We need a geared servo motor with its drive built in, for the carton-turning arms on packing lines. The buyer runs the lines and pays for the repairs. A fitter should be able to swap a unit with ordinary tools, and their workshop should be able to get at the wearing parts and buy bearings and seals from any dealer. It's a middle-priced product, about 3,000 a year.

It has to give 44 Nm at 39 rpm, both ways, and 88 Nm for short starts and stops. The arm also pulls sideways with 800 N at the middle of the key. Full torque is needed about 30% of the time, in halls up to 40 °C, with dust and splashes, so IP54. The machine has 24 V behind a 15 A slow fuse, and talks CAN. The arms are balanced and home on the machine's own switch, so nothing has to hold or remember its place with the power off. The bay is 285 mm long including the shaft, 90 high and 120 wide including the connectors, without the signal plug. Keep it under 4 kg, as one person fits it overhead. It hangs by its output end from a metal plate: four M5 screws on a 52 mm circle and a 40 mm pilot, 2 mm high. The arm's hub wants a 15 mm shaft ending 31.5 mm past the plate face, with a 5 x 5 x 20 key to DIN 6885 and an M5 centre thread. The cables exist already: an M17 four-pin power plug and an M16 twelve-pin signal plug.

We build motors and gearboxes. We hob and broach teeth but can't grind them after hardening, and I don't want special hobs. Our coil winder lays wire with a needle 2.3 mm thick.

**Design reasoning**

The output power is 44 Nm x 4.08 rad/s = 180 W. The fuse allows 24 V x 15 A = 360 W, so at least half the input must reach the shaft. At the key, 88 Nm and 800 N can come together. Those are the load cases, and the bay decides the layout.

**100:1 on one axis**

A worm gear is the cheap way to a high ratio. At 100:1 it passes perhaps half the power, which with motor losses needs over 400 W. Its motor would also lie across a bay only 120 mm wide. I put motor and gearbox in line and use planetary stages.

Two stages of 10:1 would be shorter. With a 72-tooth ring that needs an 8-tooth sun, which a standard hob undercuts badly. Three stages of 4, 5 and 5 use suns of 24, 18 and 18 teeth with planets of 24, 27 and 27, all in the same 72-tooth ring. One broach cuts the ring for all three, and module 0.7 is a stock hob. The tube comes out at 63 mm outside.

I assume 73% gear efficiency until I can measure it. The motor must then give 44 / (100 x 0.73) = 0.60 Nm; I rate it at 0.61 Nm and 3,900 rpm. At 90% per stage the last sun carries 0.61 x 20 x 0.81 = 9.9 Nm, or 9.9 / (3 x 0.0063) = 524 N per tooth. On 20 mm of engaged face, Lewis gives 524 / (20 x 0.7 x 0.308) = 122 MPa, and twice that at peak. Pitting of the flanks has still to be worked out. Suns and planets are 16MnCr5, hobbed and case-hardened 0.15 mm deep. The flanks stay as hobbed; only bores and spline tips are ground.

The first two carriers have no bearings. They float, so their three planets share the load.

**The last planets**

At 88 Nm each last pin carries 88 / (3 x 0.01575) = 1,860 N. Held at one end, an 8 mm pin would sag about 0.05 mm over its 20.8 mm and tilt the planet, so that one end of the teeth took the load. I hold it at both ends, in a carrier with three pillars and a screwed cheek. The bending stress is then 1,860 x 20.8 / 8 / 50 = 97 MPa and the sag about 0.005 mm.

The pins are a press fit in both pieces, so hole patterns reamed separately could fight each other. The cheek is therefore screwed on before the holes are reamed through both. The two remain a pair, marked on their rims and replaced together.

**Output shaft and mounting**

Two 6003 ball bearings sit in the flange, 12 mm between centres. The 800 N acts 27.5 mm beyond the front one, which therefore takes 800 x 39.5 / 12 = 2,630 N. The inner spacer is 0.1 mm shorter than the flange's shoulder, which preloads the pair back to back. A wider pair would be loaded less, but this one keeps both seats in a short flange, cut in one chucking with pilot and face.

The seal runs on a hardened sleeve, so a worn track costs a sleeve and no shaft. Shaft, ring tube and output carrier are 42CrMo4. The flange is free-cutting steel, nickel-plated.

By friction, the mounting screws need 88 / 0.026 / 4 / 0.15 = 5.6 kN each; an M5 of grade 8.8 gives about 7, which a wrench's scatter can use up. The fitting instructions must ask for grade 10.9, at about 10. Four radial M5 screws join tube to flange. Each would see 88 / 0.0285 / 4 = 770 N of shear with no help from friction.

**Motor and drive in a 75 mm body**

The stator is 68 mm outside with a 38 mm bore, in fifty 0.5 mm laminations. The rated torque asks for 610 / (2π x 19² x 25) = 0.011 N/mm² of shear at the bore, modest for magnets without a fan. The slot mouths are 3 mm wide to pass the 2.3 mm needle. Eight magnets sit on the flats of a steel core, under a 0.3 mm stainless sleeve; their bevelled edges reduce cogging. The rotor runs in a 6002 and a spring-loaded 608.

The housing is an aluminium extrusion. At 3,000 a year its die pays, and the profile brings the screw channels and a rib that clocks the stator. The two end shields are die-cast in A380, with draft and 0.5 mm of stock on the turned seats. The few moulded pieces are parted so that they need no slides.

Three ring-shaped boards surround the shaft. The winding board joins the coils. The power board presses through a thermal pad onto a raised land of the rear shield, its way out for heat. The control board reads a magnet ring on the rotor. Since the machine homes itself, I leave out an output encoder, and since the arms are balanced, a brake.

The power connector is angled, so its plug lies along the body; a straight one would stand its plug out into the side of the bay. It sits on a sloping facet, above the signal connector. Inside, the supply and phase leads are AWG16. Their plugs at the power board have opposite genders, so they can't be swapped. Two moulded tubes keep loose leads off the rotor and shaft.

**Building and repairing it**

The wound stator is bonded into the housing, then the connectors go in with their leads. The rear shield carries the power and control boards; it is plugged in and screwed on. The rotor comes in from the front with its shield, guided by a mandrel because the magnets pull sideways. The gearbox is built separately and slides over the motor pinion, held by four radial M4 screws.

Repairs follow the same split. Once the arm's hub is off, four mounting screws and two plugs free the unit. Four more screws part gearbox from motor, when the sealant on the spigot is broken. The gearbox should then stand on its output end, or the first planets slide off their pins. The output seal is reached from outside, once the key, a retaining ring and a shim are off. Bearings and seal are catalogue sizes.

**Check against the brief**

- Torque and speed: 0.61 x 100 x 0.73 = 44.5 Nm at 39 rpm, drawing 12.2 A. To be tested. If the gears reach 90%, twice the rated current would give 110 Nm, so I set the drive's current limit for 88 Nm once the efficiency is measured.
- Peak of 88 Nm: to be tested. The given key is the tight spot, at 88 / 0.0075 / (15 x 2) = 390 MPa on the hub side, near yield for C45. I have to ask the buyer for the hub's steel, and whether it can clamp the shaft to relieve the key. Peaks must stay short, also for the 15 A slow fuse, as they draw about 24 A.
- Side load: the front bearing's 2,630 N is inside its static rating of about 3.2 kN, but the preload has yet to be added. With a dynamic rating of about 6 kN, its life at full load and speed is only some 5,000 running hours. The buyer must say what life is needed; if it is more, the bearings must stand further apart, and the bay has 28 mm left for a longer flange. I estimate that the last planets shift 0.09 mm, within 0.14 mm of room; to be tested.
- Duty: full load loses 293 - 180 = 113 W. The skin sheds about 0.055 m² x 14 x 50 K = 38 W, enough for 34% of the time against 30% asked, if the other 70% loses under 6 W on average. Otherwise the housing needs fins. To be tested. The mounting plate helps, but in a 40 °C hall the skin can pass 80 °C, so a yellow label on the connector side warns the fitter: let the unit cool before taking it down. Thermistors fold the current back.
- Bay: met, at 257 mm long, about 81 high and 104 wide over the connectors, against 285, 90 and 120.
- Mass: met by estimate, at 3.5 kg against 4.
- Mounting face, shaft and plugs: met, with four M5 on 52 mm, a 40 mm pilot 2 mm high and a 15 mm shaft ending 31.5 mm past the face; CAN takes two of the signal plug's twelve pins. The machine must add a braking resistor at the power plug, for the energy of hard stops, and a 1 A fuse for the logic supply at the signal plug; the buyer hasn't agreed to either yet.
- IP54: gaskets, O-rings, a lip seal and sealant on the gearbox's spigots are there for it; to be tested.
- Swap with ordinary tools: met, as only hub, four screws and two plugs come off.
- Repair: met in part. Bearings and seal can be reached and bought anywhere, but the bearings need a puller and a press, and the rotor a mandrel to guide it back. The stator is bonded in, so a burnt winding costs the housing too, and carrier and cheek must be bought as a pair. The rotor shaft has an M3 centre hole in its rear end for the mandrel. The mandrel itself isn't in the model, so changing the rotor's bearings is missed so far. Its guide through the rear shield has to be worked out, to keep the magnets off a stator only 0.5 mm away, and it must be on sale with the first units. Would the buyer accept housing and winding as one spare part?
- Price: not costed; quotes for 3,000 a year are needed before release.

design.py (build123d, millimetres) builds the pieces and their assembly, and ends with product, the parts list, where each made piece names the folder of its shop programs. Its other words: bodies: what moves as one, the first standing still; joins: how the copies of a body hold; joints: a tree, each at 0 in the pose drawn; after: joints that move first; couples: gears, screws, belts and cables; order: each copy with the way it comes from, and how far; show: about six seconds of the product at work; stands: false if it is held, hung or bolted down; mounted: what a wall, door or bench holds; along: threaded on before the wire is fixed; planet: wheels on a carrier; in_place: wound, tied or threaded where it sits; carries: the load of its use; yearly: how many are made in a year; spec: the ratings, loads, sizes and flows of such a product; drives: what moves each axis; harnesses: wires and cables with their ends, holds and runs, cut to length; tolerances: datums, sizes and fits that matter, by piece. Part 1 of 2:

FILE: design.py
"""Geared servo actuator: a 75 mm brushless motor with built-in drive, and a three-stage 63 mm planetary gearbox, 100:1.

Round pieces are built about their own Z, which lies along +X in the product. X_ names are stations along the
shaft from the motor's front face; angles run from +Y toward +Z.
"""
from math import acos, cos, degrees, hypot, pi, radians, sin, tan

from build123d import *


# ---- Motor body
MOTOR_W = 75
AXIS_H = MOTOR_W / 2
SIDE_FLAT = 25.5
FACET_LEAN = 27.5
FACET_R = AXIS_H * cos(radians(FACET_LEAN)) + SIDE_FLAT / 2 * sin(radians(FACET_LEAN))
CORNER_R = 4
HOUSING_L = 95
HOUSING_BORE = 67  # as extruded
RIB_R, RIB_W, RIB_ANGLE = 32.3, 3, 90  # a rib along the bore clocks the stator
SHIELD_SCREWS = (45, 66)
SHIELD_SCREW_L, SHIELD_THREAD = 16, 14
SHIELD_T, SHIELD_BAND, SHIELD_STEP = 10, 2, 0.2
POCKET_CORNER, POCKET_DEPTH, POCKET_R = (17, 28), 6, 3.5
SHIELD_WEB, SPIGOT_L, SPIGOT_BORE = 3, 3, 64
DRAFT_OUT, DRAFT_IN, CAST_STOCK = 1.5, 3, 0.5
GASKET_T, GASKET_GAP = 1, 0.8  # free, and squeezed in its recess with the shield hard on the housing
GASKET_D, GASKET_RECESS = 71.6, 73
MOTOR_PILOT_D, MOTOR_PILOT_L, FRONT_LIP_D = 32, 2.5, 27
MOTOR_BOLTS, MOTOR_THREAD = 60, 7
ADAPTER_BOLTS, ADAPTER_THREAD = 45, 8.5
REAR_PILOT_D, REAR_PILOT_L, REAR_LIP_D = 25, 3, 17
COVER_D, COVER_H, COVER_FLOOR = 30, 5, 1.5
LABEL, LABEL_T, X_LABEL, X_WARNING, LABEL_SHIFT = (42, 14), 0.1, -33, -77, 6
X_HOUSING_FRONT = -SHIELD_T
X_HOUSING_REAR = X_HOUSING_FRONT - HOUSING_L
X_REAR = X_HOUSING_REAR - SHIELD_T

# ---- Fits and threads
SLIP, PRESS, K5 = 0.04, 0.04, 0.006  # on the diameter of the shaft
S6, N5 = 0.03, 0.012  # the rotor's hubs, and the keyed pinion
H5 = 0.003  # off a pin that needles run on, h5
N6, H6 = 0.015, 0.008  # off a bore that grips an outer ring, and onto one in which it slides
EDGE = 0.5
PITCH = {2: 0.4, 2.5: 0.45, 3: 0.5, 4: 0.7, 5: 0.8, 16: 1.5}
CLEAR = {2.5: 2.9, 3: 3.2, 4: 4.5, 5: 5.3}

# ---- Bearings: bore, outside, width, outside of the inner ring
FRONT_BEARING = (15, 32, 9, 20.4)
REAR_BEARING = (8, 22, 7, 12.5)
OUTPUT_BEARING = (17, 35, 10, 22.8)
SPRING_GAP, SPRING_FREE = 1, 1.6  # wave spring
FRONT_HUB_D, FRONT_HUB_L = 38, 16
BORE_GROOVE_D, BORE_GROOVE_W, BORE_RING_T = 33.7, 1.3, 1.2  # a ring DIN 472 32 x 1.2 locks the front bearing
X_FRONT_BEARING = -SHIELD_WEB - FRONT_BEARING[2]
X_REAR_BEARING = X_REAR + SHIELD_WEB + SPRING_GAP

# ---- Stator: 12 tooth coils of 16 turns; a phase is two paths of two coils, in star
STATOR_D, STATOR_BORE, SLOTS = 68, 38, 12
LAMINATION_T, LAMINATIONS = 0.5, 50
STACK = LAMINATION_T * LAMINATIONS
TOOTH_W, SHOE_R, YOKE_R, SLOT_CORNER = 5, 20.3, 30.3, 0.6
SLOT_MOUTH = 3  # as wide as the lane between two finished coils, for a winding needle of 2.3
INTERLOCKS, INTERLOCK_R, INTERLOCK_D, INTERLOCK_H = 6, 31, 2, 0.25
STACK_NOTCHES, STACK_NOTCH_R, STACK_NOTCH_W = 3, 32, 3
X_STACK = -48
LINER_T, LINER_LIP = 0.25, 1.3
INSULATOR_D, INSULATOR_T, FOOT_L, KEY_PLAY = 66.6, 1.2, 2.5, 0.1
GUARD_H, RIM_R, RIM_H = 3, 30.7, 7.5
LUG_ANGLES, LUG_W, LUG_H = (15, 105, 255), 3, 4  # uneven, so that the winding board fits one way only
WIRE_D, WIRE_PITCH, COIL_START, LAYER_TURNS = 0.9, 0.96, 21.05, (9, 7)
TAIL_R, TAIL_RISE, TAIL_BEND, COIL_TAIL = 31.1, 4.4, 1.2, 9.8

# ---- Rotor: 8 loaf magnets, edge to edge on the flats of the core, under a sleeve
POLES, CORE_FLATS, CORE_BORE, MAGNET_W = 8, 29, 16, 11.9
MAGNET_CROWN, MAGNET_EDGE = 8, 1.7  # bevels from the crown down to both edges cancel the cogging
AIR_GAP, SLEEVE_T, BOND = 0.5, 0.3, 0.03
ROTOR_D = STATOR_BORE - 2 * AIR_GAP
BALANCE_D, BALANCE_T = 34, 3
MOTOR_SHAFT_D, MOTOR_SHAFT_L = 8, 25
PINION_KEY, X_PINION_KEY, PINION_KEY_DEPTH = (10, 2), 17, 1.2
MANDREL_THREAD, MANDREL_SINK = 9, 5.3  # centre hole DIN 332 D M3 in the rear end
SENSOR_RING, SENSOR_BORE, SENSOR_HUB_L, X_SENSOR = (30, 20, 3), 12, 8, -75

# ---- Electronics
BOARD_D, BOARD_BORE, BOARD_T = 65, 23, 1.6
WINDING_BORE, TAIL_HOLE = 39, 1.3
POST_R, POST_D, POST_ANGLES, POST_H, POST_THREAD = 28.5, 6.5, (68, 205, 292), 14, 7.8
REST_R, REST_ANGLE = 29, 135  # a rest beside the supply plug
EARTH_ANGLE, EARTH_NOTCH, EARTH_NOTCH_R = RIB_ANGLE, 9, 22
TAB_W, TAB_T, TAB_H, TAB_OFFSET, LOCK_WASHER = 6.3, 0.8, 11, 4, (6, 3.2, 0.4)  # blade DIN 46244, washer DIN 6798 A
BRIDGE_ANGLE, LAND_ARC, LAND_R = 0, 140, 25  # the cooling land under the transistors
PAD_T, PAD_GAP = 1, 0.8
SPACER_L, SPACER_THREAD, FILM_T = 20, 8, 0.25
LEAD_BAY, LEAD_BAY_R = (80, 195), 15.5  # the control board leaves this sector to the plugs and leads
PHASE_NOTCH, PHASE_NOTCH_R = 15, 24
SUPPLY_PLUG, PHASE_PLUG, SIGNAL_PLUG = (25, 116), (28, BRIDGE_ANGLE), (26.5, 255)  # radius and angle
THERMISTOR_PLUG, THERMISTOR_PADS, THERMISTOR_PITCH, THERMISTOR_HOLE = (27.8, 48), (24, 15), 2.5, 0.7
PHASE_PADS, PHASE_PAD_R, PHASE_HOLE = (165, 195, 225), 28, 1.8
STACKER_R, STACKER_ANGLE, STACKER_PINS, STACKER_PITCH, SOCKET_H = 23, 260, 7, 2, 4.5
GUARD_BORE, GUARD_FLANGE, GUARD_WALL, GUARD_L, APRON_L = 32.2, 41.6, 1.2, 16, 20.5
SHAFT_GUARD_BORE, SHAFT_GUARD_L, SHAFT_GUARD_ARM = REAR_BEARING[1] + 0.5, SPACER_L - 0.2, 5
X_WINDING_BOARD = X_STACK - INSULATOR_T - RIM_H
X_POWER_BOARD = X_REAR + POST_H
X_FILM = X_POWER_BOARD + BOARD_T + SPACER_L
X_CONTROL_BOARD = X_FILM + FILM_T

# ---- Connectors
X_CONNECTORS, POWER_SHIFT = -90, 5
POWER_FLANGE, POWER_FLANGE_T, POWER_SCREWS = 23, 2.5, 18
POWER_HOLE = 13.5  # passes the supply plug
POWER_SCREW_L, POWER_THREAD, POWER_DRILLED = 6, 4.2, 4.9  # blind and flat-bottomed, as these screws stand outside the O-ring
ELBOW_D, ELBOW_H, ELBOW_L, EAR_OUT = 19, 22, 34.5, 15.5
INSERT_D, INSERT_FROM, CONTACT_R = 14.4, 17, 3.6
SIGNAL_THREAD, SIGNAL_THREAD_L = 16, 4  # M16 x 1.5 in the wall
SIGNAL_SHELL_D, SIGNAL_H, SIGNAL_BORE = 18, 13, 12.5
CAP_H, CAP_WALL = 10, 0.9
SIGNAL_NETS = ("UE", "SGND", "ENABLE", "IN1", "IN2", "IN3", "AI+", "AI-", "OUT1", "OUT2", "CANH", "CANL")

# ---- Gearbox outside
GEARBOX_D = 63
X_TUBE, TUBE_L, FLANGE_L = 3.5, 88, 14
X_FLANGE = X_TUBE + TUBE_L
X_FACE = X_FLANGE + FLANGE_L
PILOT_D, PILOT_L = 40, 2
UNDERCUT = (0.7, 0.2)  # length and depth at the pilot's root, after DIN 509 E
MOUNT_BOLTS, MOUNT_THREAD = 52, 10
X_REAR_ROW, X_FRONT_ROW, ROW_ANGLES = 9, 85, (45, 135, 225, 315)
SUNK_HEAD, HEAD_SINK = {4: 8, 5: 9.3}, 0.3
TUBE_SCREW_L, TUBE_THREAD = 8, 6.6
TUBE_SEAT, ADAPTER_L, FLANGE_SPIGOT, ADAPTER_FLOOR = 57, 15, 12, 9
SHAFT_D, X_SHOULDER, X_TIP = 15, 111.5, 137
OUTPUT_KEY, X_OUTPUT_KEY, OUTPUT_KEY_DEPTH = (20, 5), 124.5, 3  # DIN 6885 A
OUTPUT_KEYWAY = (OUTPUT_KEY[0], OUTPUT_KEY[1] - 0.03)  # P9
TIP_THREAD, TIP_SINK = 12.5, 8.1  # centre hole DIN 332 D M5
SEAL, SHIM = (22, 35, 5), (24, 0.5)
GROOVE_D, GROOVE_W = 16.2, 1.1  # for a ring DIN 471 17 x 1

# ---- Gearing: 4 x 5 x 5 in one ring
MODULE = 0.7  # a stock hob
PRESSURE_ANGLE, BACKLASH, RING_TEETH = 20, 0.05, 72
SUN_TEETH, PLANET_TEETH, SPLINE_TEETH = (24, 18, 18), (24, 27, 27), 28
PLANET_W, CARRIER_T, CHEEK_T = (10, 10, 20.5), (4, 5, 8), 4
PIN_D, PIN_L, PIN_SINK, PIN_GRIP = (6, 8, 8), (13.8, 14.8, 32.4), 0.2, 0.03
CUP_D, CUP_L, CUP_ROWS = (10, 12, 12), (9, 8, 10), (1, 1, 2)  # drawn cups ISO 3245: HK 0609, HK 0808, HK 0810
CUP_PLAY = 0.022  # pressed into an N6 bore, the circle under the needles is F8
PLANET_ANGLES = (0, 120, 240)
CARRIER_D, CARRIER_ROOM, WINDOW_W, CHEEK_BORE = 47, 22, 21.5, 16
CHEEK_BOLTS, CHEEK_SCREW_L, CHEEK_THREAD = 34, 12, 10
# A carrier's spline above and below the pitch circle, in modules: its teeth end above the hob's root fillet.
SPLINE_DEPTH = {SUN_TEETH[1]: (0.25, 0.5), SPLINE_TEETH: (0, 0.6)}
WASHER_D, WASHER_BORE, WASHER_T, END_PLAY = 48.6, 19.5, 0.46, 0.15
SUN_GAP = 0.6  # between a sun's end and the next carrier
ORBIT = [MODULE * (sun + planet) / 2 for sun, planet in zip(SUN_TEETH, PLANET_TEETH)]
RATIO = [1 + RING_TEETH / sun for sun in SUN_TEETH]
STAGE_L = [WASHER_T + w + t + 2 * END_PLAY for w, t in zip(PLANET_W[:2], CARRIER_T)]
X_WASHER = [ADAPTER_L + sum(STAGE_L[:k]) for k in range(3)]
X_CHEEK = X_WASHER[2] + WASHER_T + END_PLAY
X_PLANET = [x + WASHER_T + END_PLAY for x in X_WASHER[:2]] + [X_CHEEK + CHEEK_T + END_PLAY]
PILLAR_L = PLANET_W[2] + 2 * END_PLAY
X_CARRIER = [x + w + END_PLAY for x, w in zip(X_PLANET, PLANET_W)]
PINION_L, PINION_W, PINION_HUB = MOTOR_SHAFT_L, 10, 14
KEY_ANGLE = 2 * 360 / SPLINE_TEETH
ROTOR_ANGLE = 180 / SUN_TEETH[0]
BEARING_GAP, SEAL_SLEEVE_L = 2, 5.7
BEARING_PRELOAD = 0.1  # the spacer is picked so much shorter than the flange's shoulder, within 0.02: the pair stands back to back
X_BEARINGS = (80, 80 + OUTPUT_BEARING[2] + BEARING_GAP)
X_OUTER_RINGS = (X_BEARINGS[0] - BEARING_PRELOAD / 2, X_BEARINGS[1] + BEARING_PRELOAD / 2)
X_FLANGE_SHOULDER = X_OUTER_RINGS[0] + OUTPUT_BEARING[2]
X_SEAL_SLEEVE = X_BEARINGS[1] + OUTPUT_BEARING[2]
X_SHIM = X_SEAL_SLEEVE + SEAL_SLEEVE_L
X_GROOVE = X_SHIM + SHIM[1]

ON_BASE = (Align.CENTER, Align.CENTER, Align.MIN)
HANGING = (Align.CENTER, Align.CENTER, Align.MAX)


# ---------------------------------------------------------------- sketches and profiles
def polar(r, angle):
    return r * cos(radians(angle)), r * sin(radians(angle))


def stepped(start, rows, edge=EDGE, bore=False):
    """The (r, z) line of a shaft or bore from rows of (diameter, where it ends); outer corners are chamfered."""
    way, points = (-1 if bore else 1), []
    for k, (d, end) in enumerate(rows):
        drops = [way * (d - rows[n][0]) / 2 if 0 <= n < len(rows) else 2 * edge for n in (k - 1, k + 1)]
        first, last = (max(0, min(edge, round(drop / 2, 1))) for drop in drops)
        points += [(d / 2 - way * first, start)] * (first > 0) + [(d / 2, start + first), (d / 2, end - last)]
        points += [(d / 2 - way * last, end)] * (last > 0)
        start = end
    return points


def half_section(outside, inside=None):
    """The sketch of a round piece between its outside and its bore, to revolve about Z."""
    inside = inside or [(0, outside[0][1]), (0, outside[-1][1])]
    with BuildSketch(Plane.XZ) as sketch:
        Polygon(*dict.fromkeys(outside + inside[::-1]), align=None)
    return sketch.sketch


def drilled_depth(d, thread):
    return thread + 2 * PITCH[d]


def tapped_hole(d, thread, sink=None, angle=90):
    """A blind tapped hole down from z = 0, with its countersink and the drill's point."""
    core, deep, sink = (d - PITCH[d]) / 2, drilled_depth(d, thread), sink or d + 0.4
    with BuildPart(mode=Mode.PRIVATE) as hole:
        revolve(half_section([(0, -deep - core * tan(radians(20))), (core, -deep), (core, -thread), (d / 2, -thread),
                              (d / 2, (d - sink) / 2 / tan(radians(angle / 2))), (sink / 2, 0)]), Axis.Z)
    return hole.part


def radial(r, angle, z):
    """A place on a cylinder about Z, with its own Z pointing outward."""
    return Plane((*polar(r, angle), z), x_dir=(0, 0, 1), z_dir=(*polar(1, angle), 0)).location


def sector(inner, outer, first, last):
    with BuildSketch() as sketch:
        with BuildLine():
            for r in (inner, outer):
                ThreePointArc(polar(r, first), polar(r, (first + last) / 2), polar(r, last))
            for angle in (first, last):
                Line(polar(inner, angle), polar(outer, angle))
        make_face()
    return sketch.sketch


def notches(r, width, angles, corner=0.5):
    """Slots that run outward from radius r."""
    with BuildSketch() as sketch:
        for angle in angles:
            with PolarLocations(r + 10, 1, angle):
                RectangleRounded(20, width, corner)
    return sketch.sketch


def gear(teeth, addendum=1.0, dedendum=1.25, backlash=BACKLASH):
    """An involute spur gear with a tooth on +X."""
    pitch = MODULE * teeth / 2
    base, root, tip = pitch * cos(radians(PRESSURE_ANGLE)), pitch - dedendum * MODULE, pitch + addendum * MODULE
    foot = base if base > root + 0.05 else root

    def involute(r):
        angle = acos(min(1, base / r))
        return tan(angle) - angle

    def flank(r, middle, side):
        return polar(r, middle + side * degrees((pi * MODULE / 2 - backlash) / (2 * pitch) + involute(pitch) - involute(r)))

    with BuildSketch() as sketch:
        with BuildLine(mode=Mode.PRIVATE) as tooth:
            for side in (-1, 1):
                ThreePointArc(*(flank(r, 0, side) for r in (foot, (foot + tip) / 2, tip)))
                if foot > root:
                    Line(flank(root, 0, side), flank(foot, 0, side))
            ThreePointArc(flank(tip, 0, -1), (tip, 0), flank(tip, 0, 1))
            ThreePointArc(flank(root, 0, 1), polar(root, 180 / teeth), flank(root, 360 / teeth, -1))
        make_face([edge.rotate(Axis.Z, 360 * k / teeth) for k in range(teeth) for edge in tooth.edges()])
    return sketch.sketch


def ring_teeth():
    """The room inside the ring gear."""
    return gear(RING_TEETH, addendum=1.25, dedendum=1, backlash=-BACKLASH)


def spline_hole(teeth):
    """Grips the shortened teeth of a sun or shaft by their flanks."""
    return gear(teeth, *SPLINE_DEPTH[teeth], backlash=BACKLASH + 0.01)


def tip_d(teeth):
    return MODULE * (teeth + 2)


def hexalobe(across):
    with BuildSketch() as sketch:
        Circle(across / 2)
        with PolarLocations(0.54 * across, 6):
            Circle(0.18 * across, mode=Mode.SUBTRACT)
    return sketch.sketch


def motor_outline(inset=0.0):
    top = AXIS_H - (AXIS_H - SIDE_FLAT / 2) * tan(radians(FACET_LEAN))
    half = [(top, -AXIS_H), (AXIS_H, -SIDE_FLAT / 2), (AXIS_H, SIDE_FLAT / 2), (top, AXIS_H)]
    with BuildSketch() as sketch:
        Polygon(*half, *[(-x, -y) for x, y in half], align=None)
        if inset:
            offset(amount=-inset, kind=Kind.INTERSECTION)
        fillet([v for v in sketch.vertices() if abs(v.Y) > SIDE_FLAT], CORNER_R - inset)
        fillet([v for v in sketch.vertices() if abs(v.Y) < SIDE_FLAT], CORNER_R / 2 - inset)
    return sketch.sketch


def turned(outside, inside=None):
    with BuildPart() as piece:
        revolve(half_section(outside, inside), Axis.Z)
    return piece.part


def bush(d, bore, length, edge=0.3):
    """Outside and bore of a plain ring."""
    return stepped(0, [(d, length)], edge), stepped(0, [(bore, length)], edge, bore=True)


def cut_from_sheet(outline, thickness):
    with BuildPart() as piece:
        extrude(outline, thickness, dir=(0, 0, 1))
    return piece.part


# ---------------------------------------------------------------- motor body
def wall_plane(angle, r, x, shift=0.0):
    """A face of the housing: Z out of the wall, X along the shaft."""
    plane = Plane(radial(r, angle, x))
    return Plane(plane.from_local_coords((0, shift, 0)), plane.x_dir, plane.z_dir)


POWER_SEAT = wall_plane(180 - FACET_LEAN, FACET_R, X_CONNECTORS, POWER_SHIFT)
SIGNAL_SEAT = wall_plane(180, AXIS_H, X_CONNECTORS)
LABEL_SEAT = wall_plane(180 + FACET_LEAN, FACET_R, X_LABEL, -LABEL_SHIFT)
WARNING_SEAT = wall_plane(180 + FACET_LEAN, FACET_R, X_WARNING, -LABEL_SHIFT)
CORNERS = [(sx * SHIELD_SCREWS[0] / 2, sy * SHIELD_SCREWS[1] / 2) for sx, sy in ((1, 1), (-1, 1), (-1, -1), (1, -1))]
POWER_CORNERS = [(sx * POWER_SCREWS / 2, sy * POWER_SCREWS / 2) for sx, sy in ((1, 1), (-1, 1), (-1, -1), (1, -1))]
X_REAR_SEAT = X_HOUSING_REAR + SPIGOT_L + 1
REAR_SEAT = stepped(X_HOUSING_REAR, [(GASKET_RECESS, X_HOUSING_REAR + GASKET_GAP), (STATOR_D, X_REAR_SEAT)], 0.2, bore=True)[:-2]
FRONT_SEAT = stepped(X_STACK, [(STATOR_D, X_HOUSING_FRONT - GASKET_GAP), (GASKET_RECESS, X_HOUSING_FRONT)], 0.2, bore=True)[2:]
REAR_SEAT += [(STATOR_D / 2, X_REAR_SEAT), (RIB_R - 0.3, X_REAR_SEAT)]
FRONT_SEAT[:0] = [(RIB_R - 0.3, X_STACK), (STATOR_D / 2, X_STACK)]


def housing_section():
    with BuildSketch() as bore:
        Circle(HOUSING_BORE / 2)
        add(notches(RIB_R, RIB_W, [RIB_ANGLE], 0.4), mode=Mode.SUBTRACT)
    with BuildSketch() as sketch:
        add(motor_outline())
        add(bore.sketch, mode=Mode.SUBTRACT)
        with Locations(*CORNERS):  # screw channels
            Circle((4 - PITCH[4]) / 2, mode=Mode.SUBTRACT)
    return sketch.sketch


def make_motor_housing():
    with BuildPart() as housing:
        extrude(Plane.XY.offset(X_HOUSING_REAR) * housing_section(), HOUSING_L)
        revolve(half_section(REAR_SEAT + FRONT_SEAT), Axis.Z, mode=Mode.SUBTRACT)
        for z, align in ((X_HOUSING_REAR, ON_BASE), (X_HOUSING_FRONT, HANGING)):
            with Locations(*[(x, y, z) for x, y in CORNERS]):
                Cylinder(4 / 2, SHIELD_THREAD, align=align, mode=Mode.SUBTRACT)
        with BuildSketch(POWER_SEAT):
            Circle(POWER_HOLE / 2)
        extrude(amount=-12, mode=Mode.SUBTRACT)
        with Locations(*[POWER_SEAT.location * Pos(x, y) for x, y in POWER_CORNERS]):
            Cylinder((2.5 - PITCH[2.5]) / 2, POWER_DRILLED, align=HANGING, mode=Mode.SUBTRACT)
            CounterSinkHole(2.5 / 2, CLEAR[2.5] / 2, POWER_THREAD, 90)
        with BuildSketch(SIGNAL_SEAT):
            Circle(SIGNAL_THREAD / 2)
        extrude(amount=-8, mode=Mode.SUBTRACT)
    return housing.part


def shield_blank(room, pilot_d, pilot_l, lip_d, seat_d, reach, hub_l):
    """An end shield as cast: outer face at z = 0, ribs and spigot down to -reach, the hub to -hub_l, cored by the sketch room."""
    back, mouth, waist = -reach - CAST_STOCK, -hub_l - CAST_STOCK, SHIELD_BAND - SHIELD_T
    lip, seat, slope = lip_d / 2 - CAST_STOCK, seat_d / 2 - CAST_STOCK, tan(radians(DRAFT_IN))
    floor, top = -SHIELD_WEB - CAST_STOCK, pilot_l + CAST_STOCK
    with BuildPart() as core:
        extrude(Plane.XY.offset(back) * room, -SHIELD_WEB - back, taper=DRAFT_IN)
        fillet(core.edges().group_by(Axis.Z)[-1], 0.8)
    with BuildPart() as pockets:
        with BuildSketch(Plane.XY.offset(CAST_STOCK)):
            with GridLocations(2 * POCKET_CORNER[0] + 29.5, 2 * POCKET_CORNER[1] + 29.5, 2, 2):
                RectangleRounded(30, 30, POCKET_R)
        extrude(amount=-POCKET_DEPTH - CAST_STOCK, taper=DRAFT_IN)
        fillet(pockets.edges().group_by(Axis.Z)[0], 0.6)
    with BuildPart() as shield:
        extrude(Plane.XY.offset(-SHIELD_T - CAST_STOCK) * motor_outline(), SHIELD_BAND + CAST_STOCK, taper=DRAFT_OUT)
        extrude(Plane.XY.offset(waist) * motor_outline(SHIELD_STEP), CAST_STOCK - waist, taper=DRAFT_OUT)
        add(pockets.part, mode=Mode.SUBTRACT)
        spigot = STATOR_D / 2 + CAST_STOCK
        revolve(half_section([(spigot - 0.15, back), (spigot, -SHIELD_T - CAST_STOCK)]), Axis.Z)
        revolve(half_section([(pilot_d / 2 + CAST_STOCK, CAST_STOCK), (pilot_d / 2 + CAST_STOCK - 0.15, top)]), Axis.Z)
        add(core.part, mode=Mode.SUBTRACT)
        with BuildSketch(Plane.XY.offset(-SHIELD_T - CAST_STOCK)):  # the rim is cored behind each facet
            for angle in (FACET_LEAN, -FACET_LEAN):
                with PolarLocations(FACET_R - 2.7, 2, angle), Locations((0, 3 if angle > 0 else -3)):
                    SlotOverall(14, 2.2, rotation=90)
        extrude(amount=6.5, taper=DRAFT_IN, mode=Mode.SUBTRACT)
        if hub_l > reach:
            hub = FRONT_HUB_D / 2 + CAST_STOCK
            revolve(half_section([(hub - slope * (back - mouth), mouth), (hub, back)]), Axis.Z)
        revolve(half_section([(seat + 0.2, mouth), (seat + 0.2 - slope * (floor - mouth), floor), (lip - 0.2, floor),
                              (lip - 0.2 + slope * (top - floor), top)]), Axis.Z, mode=Mode.SUBTRACT)
    return shield.part


def shield_profiles(pilot_d, pilot_l, lip_d, seat_d, hub):
    """What is turned on a shield: the spigot, the pilot and the bore."""
    spigot, pilot, end = (STATOR_D - SLIP) / 2, pilot_d / 2, -SHIELD_T - SPIGOT_L
    return ([(spigot - EDGE, end), (spigot, end + EDGE), (spigot, -SHIELD_T)],
            [(pilot, 0), (pilot, pilot_l - EDGE), (pilot - EDGE, pilot_l)],
            stepped(-hub, [(seat_d, -SHIELD_WEB), (lip_d, pilot_l)], 0.3, bore=True))


SHIELD_REACH = hypot(*CORNERS[0]) + CORNER_R + 1
FRONT_PROFILES = shield_profiles(MOTOR_PILOT_D - SLIP, MOTOR_PILOT_L, FRONT_LIP_D, FRONT_BEARING[1] - N6, FRONT_HUB_L)
FRONT_HUB = [(FRONT_HUB_D / 2 - EDGE, -FRONT_HUB_L), (FRONT_HUB_D / 2, EDGE - FRONT_HUB_L), (FRONT_HUB_D / 2, -SHIELD_T - SPIGOT_L)]
REAR_PROFILES = shield_profiles(REAR_PILOT_D + 1.5 * PRESS, REAR_PILOT_L, REAR_LIP_D, REAR_BEARING[1] + 0.01, POST_H - PAD_GAP)
MOTOR_HOLES = [polar(MOTOR_BOLTS / 2, angle) for angle in ROW_ANGLES]
ADAPTER_HOLES = [polar(ADAPTER_BOLTS / 2, 90 * k) for k in range(4)]


def front_shield_casting():
    with BuildSketch() as room:  # four cored bays between ribs and screw bosses
        Circle(SPIGOT_BORE / 2)
        Circle(FRONT_HUB_D / 2 + CAST_STOCK, mode=Mode.SUBTRACT)
        with PolarLocations(MOTOR_BOLTS / 2, 4, ROW_ANGLES[0]):
            SlotCenterPoint((2, 0), (4, 0), 8.5, mode=Mode.SUBTRACT)
        with PolarLocations(ADAPTER_BOLTS / 2, 4):
            Rectangle(24, 7, mode=Mode.SUBTRACT)
        fillet(room.vertices().filter_by(lambda v: not 20 < hypot(v.X, v.Y) < SPIGOT_BORE / 2 - 0.1), 1.4)
    with BuildPart() as shield:
        add(shield_blank(room.sketch, MOTOR_PILOT_D, MOTOR_PILOT_L, FRONT_LIP_D, FRONT_BEARING[1], SHIELD_T + SPIGOT_L, FRONT_HUB_L))
        with BuildSketch(Plane.XY.offset(CAST_STOCK)):  # cored leads for the mounting holes
            with Locations(*MOTOR_HOLES):
                Circle(1.8)
        extrude(amount=-MOTOR_THREAD - 1.5, taper=DRAFT_IN, mode=Mode.SUBTRACT)
    return shield.part


def make_front_shield():
    spigot, pilot, bore = FRONT_PROFILES
    with BuildPart() as shield:
        add(front_shield_casting())
        revolve(half_section(FRONT_HUB + spigot + [(SHIELD_REACH, -SHIELD_T), (SHIELD_REACH, 0)] + pilot, bore), Axis.Z,
                mode=Mode.INTERSECT)
        with Locations((0, 0, X_FRONT_BEARING)):
            Cylinder(BORE_GROOVE_D / 2, BORE_GROOVE_W, align=HANGING, mode=Mode.SUBTRACT)
        with Locations(*CORNERS):
            Hole(CLEAR[4] / 2)
        with Locations(*MOTOR_HOLES):
            add(tapped_hole(5, MOTOR_THREAD), mode=Mode.SUBTRACT)
        with Locations(*ADAPTER_HOLES):
            add(tapped_hole(4, ADAPTER_THREAD), mode=Mode.SUBTRACT)
    return shield.part


REAR_POSTS = [polar(POST_R, -angle) for angle in (*POST_ANGLES, EARTH_ANGLE)]  # the rear shield is fitted turned over
REAR_SEATS = [(LAND_R, PAD_GAP - POST_H), (LAND_R, -POST_H), (SPIGOT_BORE / 2 - 0.5, -POST_H),
              (SPIGOT_BORE / 2 - 0.5, -SHIELD_T - SPIGOT_L)]


def rear_shield_casting():
    with BuildSketch() as room:  # cored round the hub, the board and earth posts and the cooling land
        Circle(SPIGOT_BORE / 2)
        Circle(REAR_BEARING[1] / 2 + 2.5, mode=Mode.SUBTRACT)
        add(sector(5, LAND_R - 0.5, -BRIDGE_ANGLE - LAND_ARC / 2, -BRIDGE_ANGLE + LAND_ARC / 2), mode=Mode.SUBTRACT)
        for angle in POST_ANGLES:
            with PolarLocations(POST_R, 1, -angle):
                SlotCenterPoint((2, 0), (4, 0), POST_D, mode=Mode.SUBTRACT)
                Rectangle(2 * POST_R, 2, mode=Mode.SUBTRACT)
                if abs((angle - BRIDGE_ANGLE + 180) % 360 - 180) < LAND_ARC / 2:
                    Rectangle(12, POST_D, mode=Mode.SUBTRACT)
        with PolarLocations(POST_R, 1, -EARTH_ANGLE):
            SlotCenterPoint((2, 0), (4, 0), POST_D, mode=Mode.SUBTRACT)
        with PolarLocations(REST_R + POST_D / 2, 1, -REST_ANGLE):
            Circle(POST_D / 2, mode=Mode.SUBTRACT)
        offset(amount=-1.6, kind=Kind.ARC)
        offset(amount=1.6, kind=Kind.ARC)
    with BuildPart() as shield:
        add(shield_blank(room.sketch, REAR_PILOT_D, REAR_PILOT_L, REAR_LIP_D, REAR_BEARING[1], POST_H, POST_H))
        with BuildSketch(Plane.XY.offset(CAST_STOCK)) as bays:  # finned bays behind the cooling land
            with PolarLocations(18.7, 4, -BRIDGE_ANGLE - 48, 128):
                Polygon((-3.2, -3.2), (3.2, -4.9), (3.2, 4.9), (-3.2, 3.2), align=None)
            fillet(bays.vertices(), 1.6)
        extrude(amount=PAD_GAP + SHIELD_WEB - POST_H - CAST_STOCK, taper=DRAFT_IN, mode=Mode.SUBTRACT)
    return shield.part


def make_rear_shield():
    spigot, pilot, bore = REAR_PROFILES
    with BuildPart() as shield:
        add(rear_shield_casting())
        revolve(half_section(REAR_SEATS + spigot + [(SHIELD_REACH, -SHIELD_T), (SHIELD_REACH, 0)] + pilot, bore), Axis.Z,
                mode=Mode.INTERSECT)
        with Locations(*CORNERS):
            Hole(CLEAR[4] / 2)
        with Locations(*[Location((x, y, -POST_H), (180, 0, 0)) for x, y in REAR_POSTS]):
            add(tapped_hole(3, POST_THREAD), mode=Mode.SUBTRACT)
    return shield.part


COVER_OUTSIDE = [(COVER_D / 2 - 0.3, 0), (COVER_D / 2, 0.3), (COVER_D / 2, COVER_H - 1), (COVER_D / 2 - 1, COVER_H)]
COVER_INSIDE = [(REAR_PILOT_D / 2 + 0.3, 0), (REAR_PILOT_D / 2, 0.3), (REAR_PILOT_D / 2, COVER_H - COVER_FLOOR),
                (0, COVER_H - COVER_FLOOR)]


def make_bearing_cover():
    return turned(COVER_OUTSIDE, COVER_INSIDE + [(0, COVER_H)])


def make_shield_gasket():
    return plain_ring(GASKET_D, STATOR_D + 0.2, GASKET_T)


def label_outline():
    with BuildSketch() as sketch:
        RectangleRounded(*LABEL, 1)
    return sketch.sketch


def make_label():
    return cut_from_sheet(label_outline(), LABEL_T)


def make_warning_label():
    """Hot surface: let the unit cool before taking it down."""
    return cut_from_sheet(label_outline(), LABEL_T)


# ---------------------------------------------------------------- stator
def slot_wall(lip, inset=0.0):
    """The corners of a slot that lies on +X: from under one tooth's shoe, round the floor, to under the next."""
    half, side = 180 / SLOTS, TOOTH_W / 2 + inset
    floor = (YOKE_R - inset - side * sin(radians(half))) / cos(radians(half))
    wall = [Vector(p).rotate(Axis.Z, -half) for p in ((SHOE_R + inset, TOOTH_W / 2 + lip), (SHOE_R + inset, side), (floor, side))]
    return [(p.X, p.Y) for p in wall] + [(p.X, -p.Y) for p in wall[::-1]]


def stator_slots():
    """The twelve slots with their mouths; a tooth lies on +X."""
    with BuildSketch() as slot:
        Polygon(*slot_wall(SLOT_MOUTH / 2), align=None)
        fillet(slot.vertices().filter_by(lambda v: abs(v.Y) > 2), SLOT_CORNER)
        with Locations((SHOE_R, 0)):
            Rectangle(6, SLOT_MOUTH)
    with BuildSketch() as slots:
        with PolarLocations(0, SLOTS, 180 / SLOTS):
            add(slot.sketch)
    return slots.sketch


STACK_NOTCH_ANGLES = [360 * k / STACK_NOTCHES for k in range(STACK_NOTCHES)]
INTERLOCK_PLACES = [polar(INTERLOCK_R, 360 * k / INTERLOCKS + 360 / SLOTS) for k in range(INTERLOCKS)]


def lamination_blank():
    with BuildSketch() as sketch:
        Circle(STATOR_D / 2 - BOND)
        add(notches(STACK_NOTCH_R, STACK_NOTCH_W, STACK_NOTCH_ANGLES), mode=Mode.SUBTRACT)
    return sketch.sketch


def make_stator_lamination():
    with BuildPart() as lamination:
        with BuildSketch():
            add(lamination_blank())
            Circle(STATOR_BORE / 2, mode=Mode.SUBTRACT)
            add(stator_slots(), mode=Mode.SUBTRACT)
        extrude(amount=LAMINATION_T)
        with Locations(*INTERLOCK_PLACES):  # half-sheared pegs, which lock into the pits of the next sheet
            Cylinder(INTERLOCK_D / 2, LAMINATION_T + INTERLOCK_H, align=ON_BASE)
            Cylinder(INTERLOCK_D / 2, INTERLOCK_H, align=ON_BASE, mode=Mode.SUBTRACT)
    return lamination.part


LINER_L = STACK + 2 * INSULATOR_T


def make_slot_liner():
    """Folded film that lines a slot through the stack and both end insulators."""
    walls = slot_wall(LINER_LIP), slot_wall(LINER_LIP, LINER_T)
    with BuildPart() as liner:
        with BuildSketch():
            with BuildLine():
                FilletPolyline(*walls[0], radius=SLOT_CORNER)
                FilletPolyline(*walls[1], radius=SLOT_CORNER - LINER_T)
                for end in (0, -1):
                    Line(walls[0][end], walls[1][end])
            make_face()
        extrude(amount=LINER_L, dir=(0, 0, 1))
    return liner.part


def coil_legs():
    """Where the wire passes through the slots, in winding order: outward on the liner, and back in a second layer."""
    first = TOOTH_W / 2 + LINER_T + WIRE_D / 2
    legs = [(COIL_START + k * WIRE_PITCH / 2, first * (-1) ** k) for k in range(2 * LAYER_TURNS[0])]
    top = legs[-1][0]
    return legs + [(top + WIRE_PITCH * (-(k + 1) / 2 if k % 2 else 0.25 - k / 2), (first + WIRE_PITCH) * (-1) ** k)
                   for k in range(2 * LAYER_TURNS[1])]


TAILS = [((TAIL_R ** 2 - side ** 2) ** 0.5, side) for r, side in (coil_legs()[0], coil_legs()[-1])]


def make_winding_insulator():
    top, middle = INSULATOR_T + RIM_H, RIM_R + INSULATOR_T / 2
    with BuildPart() as insulator:
        with BuildSketch():
            Circle(INSULATOR_D / 2)
            Circle(STATOR_BORE / 2 + 0.3, mode=Mode.SUBTRACT)
            add(stator_slots(), mode=Mode.SUBTRACT)
            add(notches(RIB_R - 2 * KEY_PLAY, RIB_W + 2 * KEY_PLAY, [-RIB_ANGLE], 0.3), mode=Mode.SUBTRACT)
        extrude(amount=INSULATOR_T)
        with BuildSketch():  # feet in the stack's notches
            add(notches(STACK_NOTCH_R + KEY_PLAY / 2, STACK_NOTCH_W - KEY_PLAY, STACK_NOTCH_ANGLES))
            Circle(INSULATOR_D / 2, mode=Mode.INTERSECT)
        extrude(amount=-FOOT_L)
        with BuildSketch(Plane.XY.offset(INSULATOR_T)):  # guards that keep the end turns off the rotor
            with PolarLocations(SHOE_R + LINER_T - INSULATOR_T / 2, SLOTS):
                Rectangle(INSULATOR_T, TOOTH_W - 0.4)
        extrude(amount=GUARD_H)
        with BuildSketch(Plane.XY.offset(INSULATOR_T)):  # ridges that carry the end turns
            with PolarLocations((SHOE_R + YOKE_R) / 2 + 0.3, SLOTS):
                Rectangle(YOKE_R - SHOE_R + 0.8, INSULATOR_T)
        extrude(amount=TOOTH_W / 2 + LINER_T - 0.1)
        # the rim carries the winding board
        revolve(half_section([(RIM_R + INSULATOR_T, INSULATOR_T), (RIM_R + INSULATOR_T - 0.1, top)],
                             [(RIM_R, INSULATOR_T), (RIM_R + 0.1, top)]), Axis.Z)
        with BuildSketch(Plane.XY.offset(top)):  # slots that hold the coils' tails under the board's holes
            with PolarLocations(0, SLOTS), Locations(*[(r, -side) for r, side in TAILS]):
                Rectangle(3, WIRE_D + 0.2)
        extrude(amount=TAIL_RISE - WIRE_D / 2 - RIM_H, taper=1, mode=Mode.SUBTRACT)
        with BuildSketch(Plane.XY.offset(top)):  # lugs that lead the board before it meets the tails
            for angle in LUG_ANGLES:
                with PolarLocations(middle, 1, angle):
                    Rectangle(INSULATOR_T - 0.3, LUG_W)
        extrude(amount=LUG_H, taper=1)
        with Locations(*INTERLOCK_PLACES):
            Cylinder(INTERLOCK_D / 2 + KEY_PLAY, INTERLOCK_H + KEY_PLAY, align=ON_BASE, mode=Mode.SUBTRACT)
    return insulator.part


def make_coil():
    legs, ends = coil_legs(), (-INSULATOR_T, STACK + INSULATOR_T)
    over, tip = ends[0] - TAIL_RISE, ends[0] - COIL_TAIL
    with BuildPart() as coil:
        with BuildLine() as path:
            FilletPolyline((*TAILS[0], tip), (*TAILS[0], over), (*legs[0], over), (*legs[0], ends[1]), radius=TAIL_BEND)
            for k, (leg, following) in enumerate(zip(legs, legs[1:])):
                start, end = ends[k % 2], ends[1 - k % 2]
                if k:
                    Line((*leg, start), (*leg, end))
                TangentArc((*leg, end), (*following, end), tangent=(0, 0, end - start))
            FilletPolyline((*legs[-1], ends[1]), (*legs[-1], over), (*TAILS[1], over), (*TAILS[1], tip), radius=TAIL_BEND)
        with BuildSketch(Plane.XY.offset(tip)):
            with Locations(TAILS[0]):
                Circle(WIRE_D / 2)
        sweep(path=path.wire())
    return coil.part


def coil_tails():
    """Start and end of each coil on the winding board, which is fitted turned over."""
    pairs = [[Vector(tail).rotate(Axis.Z, 360 * k / SLOTS) for tail in TAILS] for k in range(SLOTS)]
    return [[(p.X, -p.Y) for p in pair] for pair in pairs]


def winding_board_outline():
    with BuildSketch() as sketch:
        Circle(BOARD_D / 2)
        Circle(WINDING_BORE / 2, mode=Mode.SUBTRACT)
        add(notches(RIM_R - KEY_PLAY, LUG_W + 2 * KEY_PLAY, LUG_ANGLES), mode=Mode.SUBTRACT)
        add(notches(RIB_R - 0.7, RIB_W + 0.6, [-RIB_ANGLE]), mode=Mode.SUBTRACT)
    return sketch.sketch


def make_winding_board():
    with BuildPart() as board:
        extrude(winding_board_outline(), BOARD_T)
        with Locations(*[tail for pair in coil_tails() for tail in pair]):
            Hole(TAIL_HOLE / 2)
        with Locations(*[polar(PHASE_PAD_R, -angle) for angle in PHASE_PADS]):
            Hole(PHASE_HOLE / 2)
        with PolarLocations(THERMISTOR_PADS[0], 1, -THERMISTOR_PADS[1]), GridLocations(THERMISTOR_PITCH, 0, 2, 1):
            Hole(THERMISTOR_HOLE / 2)
    return board.part


def make_lead_guard():
    """A tube round shaft and encoder magnet that keeps the slack of the leads off them; it sits turned over in the winding board."""
    r, spigot, lean = GUARD_BORE / 2, WINDING_BORE / 2 - 0.15, APRON_L * tan(radians(0.6))
    with BuildPart() as guard:
        revolve(half_section([(spigot - 0.1, -BOARD_T), (spigot, 0), (GUARD_FLANGE / 2, 0), (GUARD_FLANGE / 2 - 0.05, GUARD_WALL),
                              (r + GUARD_WALL + lean, GUARD_WALL), (r + GUARD_WALL, APRON_L)],
                             [(spigot - GUARD_WALL + 0.1, -BOARD_T), (spigot - GUARD_WALL, 0), (r, 0), (r + lean, APRON_L)]), Axis.Z)
        fillet(guard.edges().filter_by(GeomType.CIRCLE).group_by(Axis.Z)[-2].sort_by(SortBy.RADIUS)[0], 0.5)
        with BuildSketch(Plane.XY.offset(APRON_L)):  # shorter over the control board; an apron is left in the lead bay
            add(sector(r - 2, r + 4, -LEAD_BAY[0] - 6, 366 - LEAD_BAY[1]))
        extrude(amount=GUARD_L - APRON_L, taper=DRAFT_IN, mode=Mode.SUBTRACT)
    return guard.part


def make_shaft_guard():
    """A funnel between the two boards, mouth at z = 0: it leads the rear bearing to its seat, and keeps the leads off the shaft."""
    foot = SHAFT_GUARD_BORE / 2
    mouth = foot + SHAFT_GUARD_L * tan(radians(DRAFT_OUT))
    with BuildPart() as guard:
        with BuildSketch():  # three arms centre it between the spacers; it is fitted turned over
            for angle in POST_ANGLES:
                with PolarLocations((POST_R - 1) / 2, 1, -angle):
                    Rectangle(POST_R - 1, SHAFT_GUARD_ARM)
                with PolarLocations(POST_R, 1, -angle):
                    Circle(POST_D / 2, mode=Mode.SUBTRACT)
        extrude(amount=GUARD_WALL)
        Cone(mouth + GUARD_WALL, foot + GUARD_WALL - 0.2, SHAFT_GUARD_L, align=ON_BASE)
        Cone(mouth, foot, SHAFT_GUARD_L, align=ON_BASE, mode=Mode.SUBTRACT)
    return guard.part


# ---------------------------------------------------------------- rotor
ROTOR_SHAFT_START = X_REAR_BEARING - 0.7
ROTOR_SHAFT_ROWS = [(REAR_BEARING[0] + K5, X_REAR_BEARING + REAR_BEARING[2]), (10.5, X_SENSOR - 1),
                    (SENSOR_BORE + S6, X_SENSOR + SENSOR_HUB_L), (14.5, X_STACK - BALANCE_T - 1),
                    (CORE_BORE + S6, X_STACK + STACK + BALANCE_T), (18.5, X_FRONT_BEARING),
                    (FRONT_BEARING[0] + K5, 0), (MOTOR_SHAFT_D + N5, MOTOR_SHAFT_L)]
ROTOR_SHAFT = stepped(ROTOR_SHAFT_START, ROTOR_SHAFT_ROWS, 0.3)
CORE_D = round(CORE_FLATS / cos(pi / POLES) - 0.2, 1)  # over the corners
ROTOR_CORE = bush(CORE_D, CORE_BORE, STACK)
BALANCE_RING = bush(BALANCE_D, CORE_BORE, BALANCE_T)
SENSOR_HUB = (stepped(0, [(SENSOR_RING[1] - 2 * BOND, SENSOR_RING[2]), (25, SENSOR_HUB_L)], 0.3),
              stepped(0, [(SENSOR_BORE, SENSOR_HUB_L)], 0.3, bore=True))


def keyseat(key, z, floor):
    """The outline of a keyway's floor, facing +X."""
    with BuildSketch(Plane.YZ.offset(floor)) as sketch:
        with Locations((0, z)):
            SlotOverall(*key, rotation=90)
    return sketch.sketch


def make_rotor_shaft():
    with BuildPart() as shaft:
        revolve(half_section(ROTOR_SHAFT), Axis.Z)
        extrude(keyseat(PINION_KEY, X_PINION_KEY, MOTOR_SHAFT_D / 2 - PINION_KEY_DEPTH), 3, mode=Mode.SUBTRACT)
        with Locations(Location((0, 0, ROTOR_SHAFT_START), (180, 0, 0))):
            add(tapped_hole(3, MANDREL_THREAD, MANDREL_SINK, 60), mode=Mode.SUBTRACT)
    return shaft.part


def make_rotor_core():
    with BuildPart() as core:
        revolve(half_section(*ROTOR_CORE), Axis.Z)
        with BuildSketch():
            RegularPolygon(CORE_FLATS / 2, POLES, major_radius=False, rotation=180 / POLES)
        extrude(amount=STACK, mode=Mode.INTERSECT)
    return core.part


def make_balance_ring():
    return turned(*BALANCE_RING)


def make_sensor_hub():
    return turned(*SENSOR_HUB)


def make_rotor_magnet():
    base, top = CORE_FLATS / 2 + BOND, ROTOR_D / 2 - SLEEVE_T - BOND
    side = [(base, MAGNET_W / 2), (base + MAGNET_EDGE, MAGNET_W / 2), ((top ** 2 - MAGNET_CROWN ** 2 / 4) ** 0.5, MAGNET_CROWN / 2)]
    corners = [(x, -y) for x, y in side[::-1]] + side
    with BuildPart() as magnet:
        with BuildSketch():
            with BuildLine():
                Polyline(*corners)
                ThreePointArc(corners[-1], (top, 0), corners[0])
            make_face()
        extrude(amount=STACK, dir=(0, 0, 1))
    return magnet.part


def plain_ring(d, bore, length):
    with BuildPart() as ring:
        Cylinder(d / 2, length, align=ON_BASE)
        Hole(bore / 2)
    return ring.part


def make_rotor_sleeve():
    return plain_ring(ROTOR_D, ROTOR_D - 2 * SLEEVE_T, STACK)


def make_wave_spring():
    """Three waves, at its free height about the middle of its gap."""
    strip = 0.25
    rise = (SPRING_FREE - strip) / 2
    rims = [Edge.make_spline([Vector(*polar(r, a), z + rise * cos(radians(3 * a))) for a in range(0, 360, 10)], periodic=True)
            for r, z in ((9, -strip / 2), (10.8, -strip / 2), (10.8, strip / 2), (9, strip / 2))]
    with BuildPart() as spring:
        add(Solid(Shell([Face.make_surface_from_curves(rims[k - 1], rims[k]) for k in range(4)])).fix())
    return spring.part


# ---------------------------------------------------------------- electronics
POSTS = [polar(POST_R, angle) for angle in POST_ANGLES]


def power_board_outline():
    with BuildSketch() as sketch:
        Circle(BOARD_D / 2)
        Circle(BOARD_BORE / 2, mode=Mode.SUBTRACT)
        add(notches(EARTH_NOTCH_R, EARTH_NOTCH, [EARTH_ANGLE], 1), mode=Mode.SUBTRACT)
    return sketch.sketch


def control_board_outline():
    with BuildSketch() as sketch:
        Circle(BOARD_D / 2)
        add(sector(LEAD_BAY_R, BOARD_D, *LEAD_BAY), mode=Mode.SUBTRACT)
        with PolarLocations(PHASE_NOTCH_R + 10, 1, BRIDGE_ANGLE):
            Rectangle(20, PHASE_NOTCH, mode=Mode.SUBTRACT)
        fillet(sketch.vertices().filter_by(lambda v: abs(v.Y) > 0.1), 1.5)
        Circle(BOARD_BORE / 2, mode=Mode.SUBTRACT)
    return sketch.sketch


def stacked_board(outline):
    with BuildPart() as board:
        extrude(outline, BOARD_T)
        with Locations(*POSTS):
            Hole(CLEAR[3] / 2)
    return board.part


def make_power_board():
    return stacked_board(power_board_outline())


def make_control_board():
    return stacked_board(control_board_outline())


def film_outline():
    with BuildSketch() as sketch:
        add(control_board_outline())
        for angle in POST_ANGLES:
            SlotCenterPoint(polar(POST_R + 4, angle), polar(POST_R, angle), CLEAR[3], mode=Mode.SUBTRACT)
        with PolarLocations(STACKER_R, 1, STACKER_ANGLE):
            RectangleRounded(10, STACKER_PINS * STACKER_PITCH + 2, 1, mode=Mode.SUBTRACT)
    return sketch.sketch


def make_insulating_film():
    return cut_from_sheet(film_outline(), FILM_T)


def pad_outline():
    return sector(BOARD_BORE / 2 + 1, LAND_R - 0.5, BRIDGE_ANGLE - LAND_ARC / 2, BRIDGE_ANGLE + LAND_ARC / 2)


def make_thermal_pad():
    return cut_from_sheet(pad_outline(), PAD_T)


def make_board_spacer():
    with BuildPart() as spacer:
        with BuildSketch():
            RegularPolygon(5.5 / 2, 6, major_radius=False)
        extrude(amount=SPACER_L)
        Cylinder(3 / 2, SPACER_THREAD, align=HANGING)
        with Locations((0, 0, SPACER_L)):
            Cylinder(3 / 2, SPACER_THREAD, align=HANGING, mode=Mode.SUBTRACT)
    return spacer.part

def make_earth_tab():
    """Its eye lies on z = 0, and its blade stands on the -X side."""
    back = -TAB_OFFSET - TAB_T
    with BuildPart() as tab:
        with BuildSketch(Plane.XZ) as side:
            Polygon((0, 0), (0, TAB_T), (-TAB_OFFSET, TAB_T), (-TAB_OFFSET, TAB_H), (back, TAB_H), (back, 0), align=None)
            fillet(side.vertices().sort_by_distance((back, 0, 0))[0], 1.5 * TAB_T)
            fillet(side.vertices().sort_by_distance((-TAB_OFFSET, TAB_T, 0))[0], 0.5 * TAB_T)
        extrude(amount=TAB_W / 2, both=True)
        Cylinder(TAB_W / 2, TAB_T, align=ON_BASE)
        Hole(CLEAR[3] / 2)
    return tab.part


def make_stacking_header():
    with BuildPart() as header:
        with Locations((0, 0, 0), (0, 0, SPACER_L + FILM_T - SOCKET_H - 2)):
            Box(2 * STACKER_PITCH, STACKER_PINS * STACKER_PITCH, 2, align=ON_BASE)
        with GridLocations(STACKER_PITCH, STACKER_PITCH, 2, STACKER_PINS):
            Box(0.5, 0.5, SPACER_L - 1, align=ON_BASE)
    return header.part


def make_stacking_socket():
    with BuildPart() as socket:
        Box(2 * STACKER_PITCH, STACKER_PINS * STACKER_PITCH, SOCKET_H, align=HANGING)
        with Locations((0, 0, -0.8)), GridLocations(STACKER_PITCH, STACKER_PITCH, 2, STACKER_PINS):
            Box(0.5, 0.5, SOCKET_H, align=HANGING, mode=Mode.SUBTRACT)
    return socket.part


# ---------------------------------------------------------------- connectors
MITRE = Plane((0, 0, ELBOW_H), x_dir=(-1, 0, 1), z_dir=(1, 0, 1))
BARREL = Plane((0, 0, ELBOW_H), x_dir=(0, 1, 0), z_dir=(1, 0, 0))
EAR_T, HOOD_SEAL_GAP = 2, 0.5
HOOD_SEAL_SEAT = MITRE.location * Pos(0, 0, -HOOD_SEAL_GAP / 2)


def mitre_flange():
    with BuildSketch(MITRE) as sketch:
        Ellipse(ELBOW_D / 2 * 2 ** 0.5 + 0.3, ELBOW_D / 2 + 0.3)
        Polygon((7, -8.4), (EAR_OUT + 1.6, -2.7), (EAR_OUT + 1.6, 2.7), (7, 8.4), align=None)
        with Locations((EAR_OUT, 0)):
            Circle(3.2)
    return sketch.sketch


def make_hood_seal(thickness=0.6):
    with BuildPart() as seal:  # a flat ring in a recess of the mitre
        with BuildSketch():
            Ellipse(8.5 * 2 ** 0.5, 8.5)
            Ellipse(7.3 * 2 ** 0.5, 7.3, mode=Mode.SUBTRACT)
        extrude(amount=thickness / 2, both=True)
    return seal.part


def make_power_connector_base():
    with BuildPart() as base:
        Cylinder(ELBOW_D / 2, 2 * ELBOW_H, align=ON_BASE)
        split(bisect_by=MITRE, keep=Keep.BOTTOM)
        extrude(mitre_flange(), -1.5)
        with Locations(MITRE.location * Pos(EAR_OUT, 0)):
            Cylinder(2.4, 5, align=HANGING)
        with BuildSketch():
            RectangleRounded(POWER_FLANGE, POWER_FLANGE, 2.5)
            with Locations(*POWER_CORNERS):
                Circle(CLEAR[2.5] / 2, mode=Mode.SUBTRACT)
        extrude(amount=POWER_FLANGE_T)
        with BuildSketch():  # swivel collar with its stop lugs
            Circle(10.1)
            with PolarLocations(10, 4):
                Rectangle(2.6, 6)
        extrude(amount=6.5)
        Cylinder(POWER_HOLE / 2, 2 * ELBOW_H, align=ON_BASE, mode=Mode.SUBTRACT)
        revolve(half_section([(9.2, 0), (9.2, 1.2)], [(7.3, 0), (7.3, 1.2)]), Axis.Z, mode=Mode.SUBTRACT)
        with Locations(MITRE.location * Pos(EAR_OUT, 0)):
            Cylinder(2 / 2, 4.5, align=HANGING, mode=Mode.SUBTRACT)
        add(HOOD_SEAL_SEAT * make_hood_seal(HOOD_SEAL_GAP), mode=Mode.SUBTRACT)
    return base.part


def make_power_connector_hood():
    crests = [p for k in range(6) for p in ((8, 24 + k), (8.5, 24.4 + k), (8.5, 24.6 + k))]  # M17 x 1 coupling thread
    with BuildPart() as hood:
        add(BARREL.location * turned([(ELBOW_D / 2, -ELBOW_D), (ELBOW_D / 2, 22), (7.9, 22), (7.9, 23.6), *crests, (8, 30),
                                      (8, ELBOW_L - 0.3), (7.7, ELBOW_L)]))
        split(bisect_by=MITRE, keep=Keep.TOP)
        extrude(mitre_flange(), EAR_T)
        with BuildSketch(Plane.XZ.shift_origin((0, 0, ELBOW_H))):  # rib from the ear to the collar
            Polygon((-ELBOW_D / 2 + 2, ELBOW_D / 2 - 1), (16.5, ELBOW_D / 2 - 1), (16.5, ELBOW_D / 2 + 0.3), (-ELBOW_D / 2, ELBOW_D / 2 + 1.5),
                    align=None)
        extrude(amount=2.6, both=True)
        with BuildSketch(BARREL.offset(16.5)):  # spanner collar
            RegularPolygon(10, 8, major_radius=False, rotation=22.5)
            Circle(10.6, mode=Mode.INTERSECT)
        extrude(amount=4.5)
        with Locations(MITRE.location * Pos(EAR_OUT, 0, EAR_T)):
            Cylinder(3.1, 1.8, align=ON_BASE)
            Cylinder(2.2, 3, align=ON_BASE, mode=Mode.SUBTRACT)
            Cylinder(1.1, EAR_T, align=HANGING, mode=Mode.SUBTRACT)
        add(BARREL.location * turned([(POWER_HOLE / 2, -ELBOW_D), (POWER_HOLE / 2, INSERT_FROM), (INSERT_D / 2, INSERT_FROM),
                                      (INSERT_D / 2, ELBOW_L)]), mode=Mode.SUBTRACT)
    return hood.part


def make_power_insert():
    with BuildPart() as insert:
        Cylinder((INSERT_D + 2 * PRESS) / 2, ELBOW_L - INSERT_FROM - 0.8, align=ON_BASE)
        with Locations((0, 0, ELBOW_L - INSERT_FROM)), PolarLocations(CONTACT_R, 4):
            CounterBoreHole(0.8 - PRESS, 2.1, 9)
    return insert.part


def make_power_contact():
    with BuildPart() as contact:
        Cylinder(0.8, ELBOW_L - INSERT_FROM - 1, align=ON_BASE)
        fillet(contact.edges().sort_by(Axis.Z)[-1], 0.6)
    return contact.part


SIGNAL_PINS = [polar(4.4, 40 * k) for k in range(9)] + [polar(1.6, 120 * k + 20) for k in range(3)]


def make_signal_connector():
    shell, thread = SIGNAL_SHELL_D / 2, SIGNAL_THREAD / 2
    with BuildPart() as connector:
        revolve(half_section([(thread - 0.5, -SIGNAL_THREAD_L), (thread, 0.5 - SIGNAL_THREAD_L), (thread, 1.2), (9.9, 1.2), (9.9, 0),
                              (10.5, 0), (10.5, 1.8), (11, 2), (11, 3), (10.6, 3.4), (shell, 3.4), (shell, SIGNAL_H - 0.5),
                              (shell - 0.5, SIGNAL_H)],
                             [(SIGNAL_BORE / 2, -SIGNAL_THREAD_L), (SIGNAL_BORE / 2, 5), (7.6, 5), (7.6, SIGNAL_H)]), Axis.Z)
        with Locations((0, 0, 2)), PolarLocations(11, 2, 10):  # spanner slots
            Box(2.4, 1.6, 2, align=ON_BASE, mode=Mode.SUBTRACT)
    return connector.part


def make_signal_insert():
    with BuildPart() as insert:
        Cylinder(SIGNAL_BORE / 2, 5, align=ON_BASE)
        with Locations(*SIGNAL_PINS):
            Cylinder(0.5, SIGNAL_H - 2, align=ON_BASE)
    return insert.part


def make_dust_cap():
    """Mouth at z = 0; it grips the connector's shell near its floor."""
    grip, lean, floor = SIGNAL_SHELL_D / 2 - 0.15, CAP_H * tan(radians(0.6)), CAP_H - CAP_WALL
    with BuildPart() as cap:
        revolve(half_section([(grip + CAP_WALL + lean, 0), (grip + CAP_WALL - lean, CAP_H)],
                             [(grip + lean, 0), (grip, floor), (0, floor), (0, CAP_H), (0.6, CAP_H), (0.8, CAP_H - 0.15),
                              (1.8, CAP_H - 0.15), (2, CAP_H)]), Axis.Z)
        fillet(cap.edges().filter_by(GeomType.CIRCLE).group_by(Axis.Z)[-1].sort_by(SortBy.RADIUS)[-1], 0.8)
    return cap.part


# ---------------------------------------------------------------- gearbox
ADAPTER = (stepped(0, [(GEARBOX_D, X_TUBE), (TUBE_SEAT - SLIP, ADAPTER_L)], 0.3),
           stepped(0, [(MOTOR_PILOT_D, MOTOR_PILOT_L + 0.5), (WASHER_BORE + 1.5, ADAPTER_L)], 0.3, bore=True))
ADAPTER_COUNTERBORE = 8


def make_gearbox_adapter():
    with BuildPart() as adapter:
        revolve(half_section(*ADAPTER), Axis.Z)
        with Locations(*[(x, y, ADAPTER_L) for x, y in ADAPTER_HOLES]):
            CounterBoreHole(CLEAR[4] / 2, ADAPTER_COUNTERBORE / 2, ADAPTER_L - ADAPTER_FLOOR)
        with Locations(*[radial((TUBE_SEAT - SLIP) / 2, angle, X_REAR_ROW) for angle in ROW_ANGLES]):
            add(tapped_hole(4, TUBE_THREAD), mode=Mode.SUBTRACT)
    return adapter.part


RING_SPAN = (ADAPTER_L + 0.2, X_CARRIER[2] + 1)
RING_BORE = MODULE * (RING_TEETH - 2)
TUBE = (stepped(X_TUBE, [(GEARBOX_D, X_FLANGE)], 0.2),
        stepped(X_TUBE, [(TUBE_SEAT, RING_SPAN[0]), (RING_BORE - 0.3, RING_SPAN[1]), (TUBE_SEAT, X_FLANGE)], bore=True))
TUBE_ROWS = ((4, X_REAR_ROW), (5, X_FRONT_ROW))
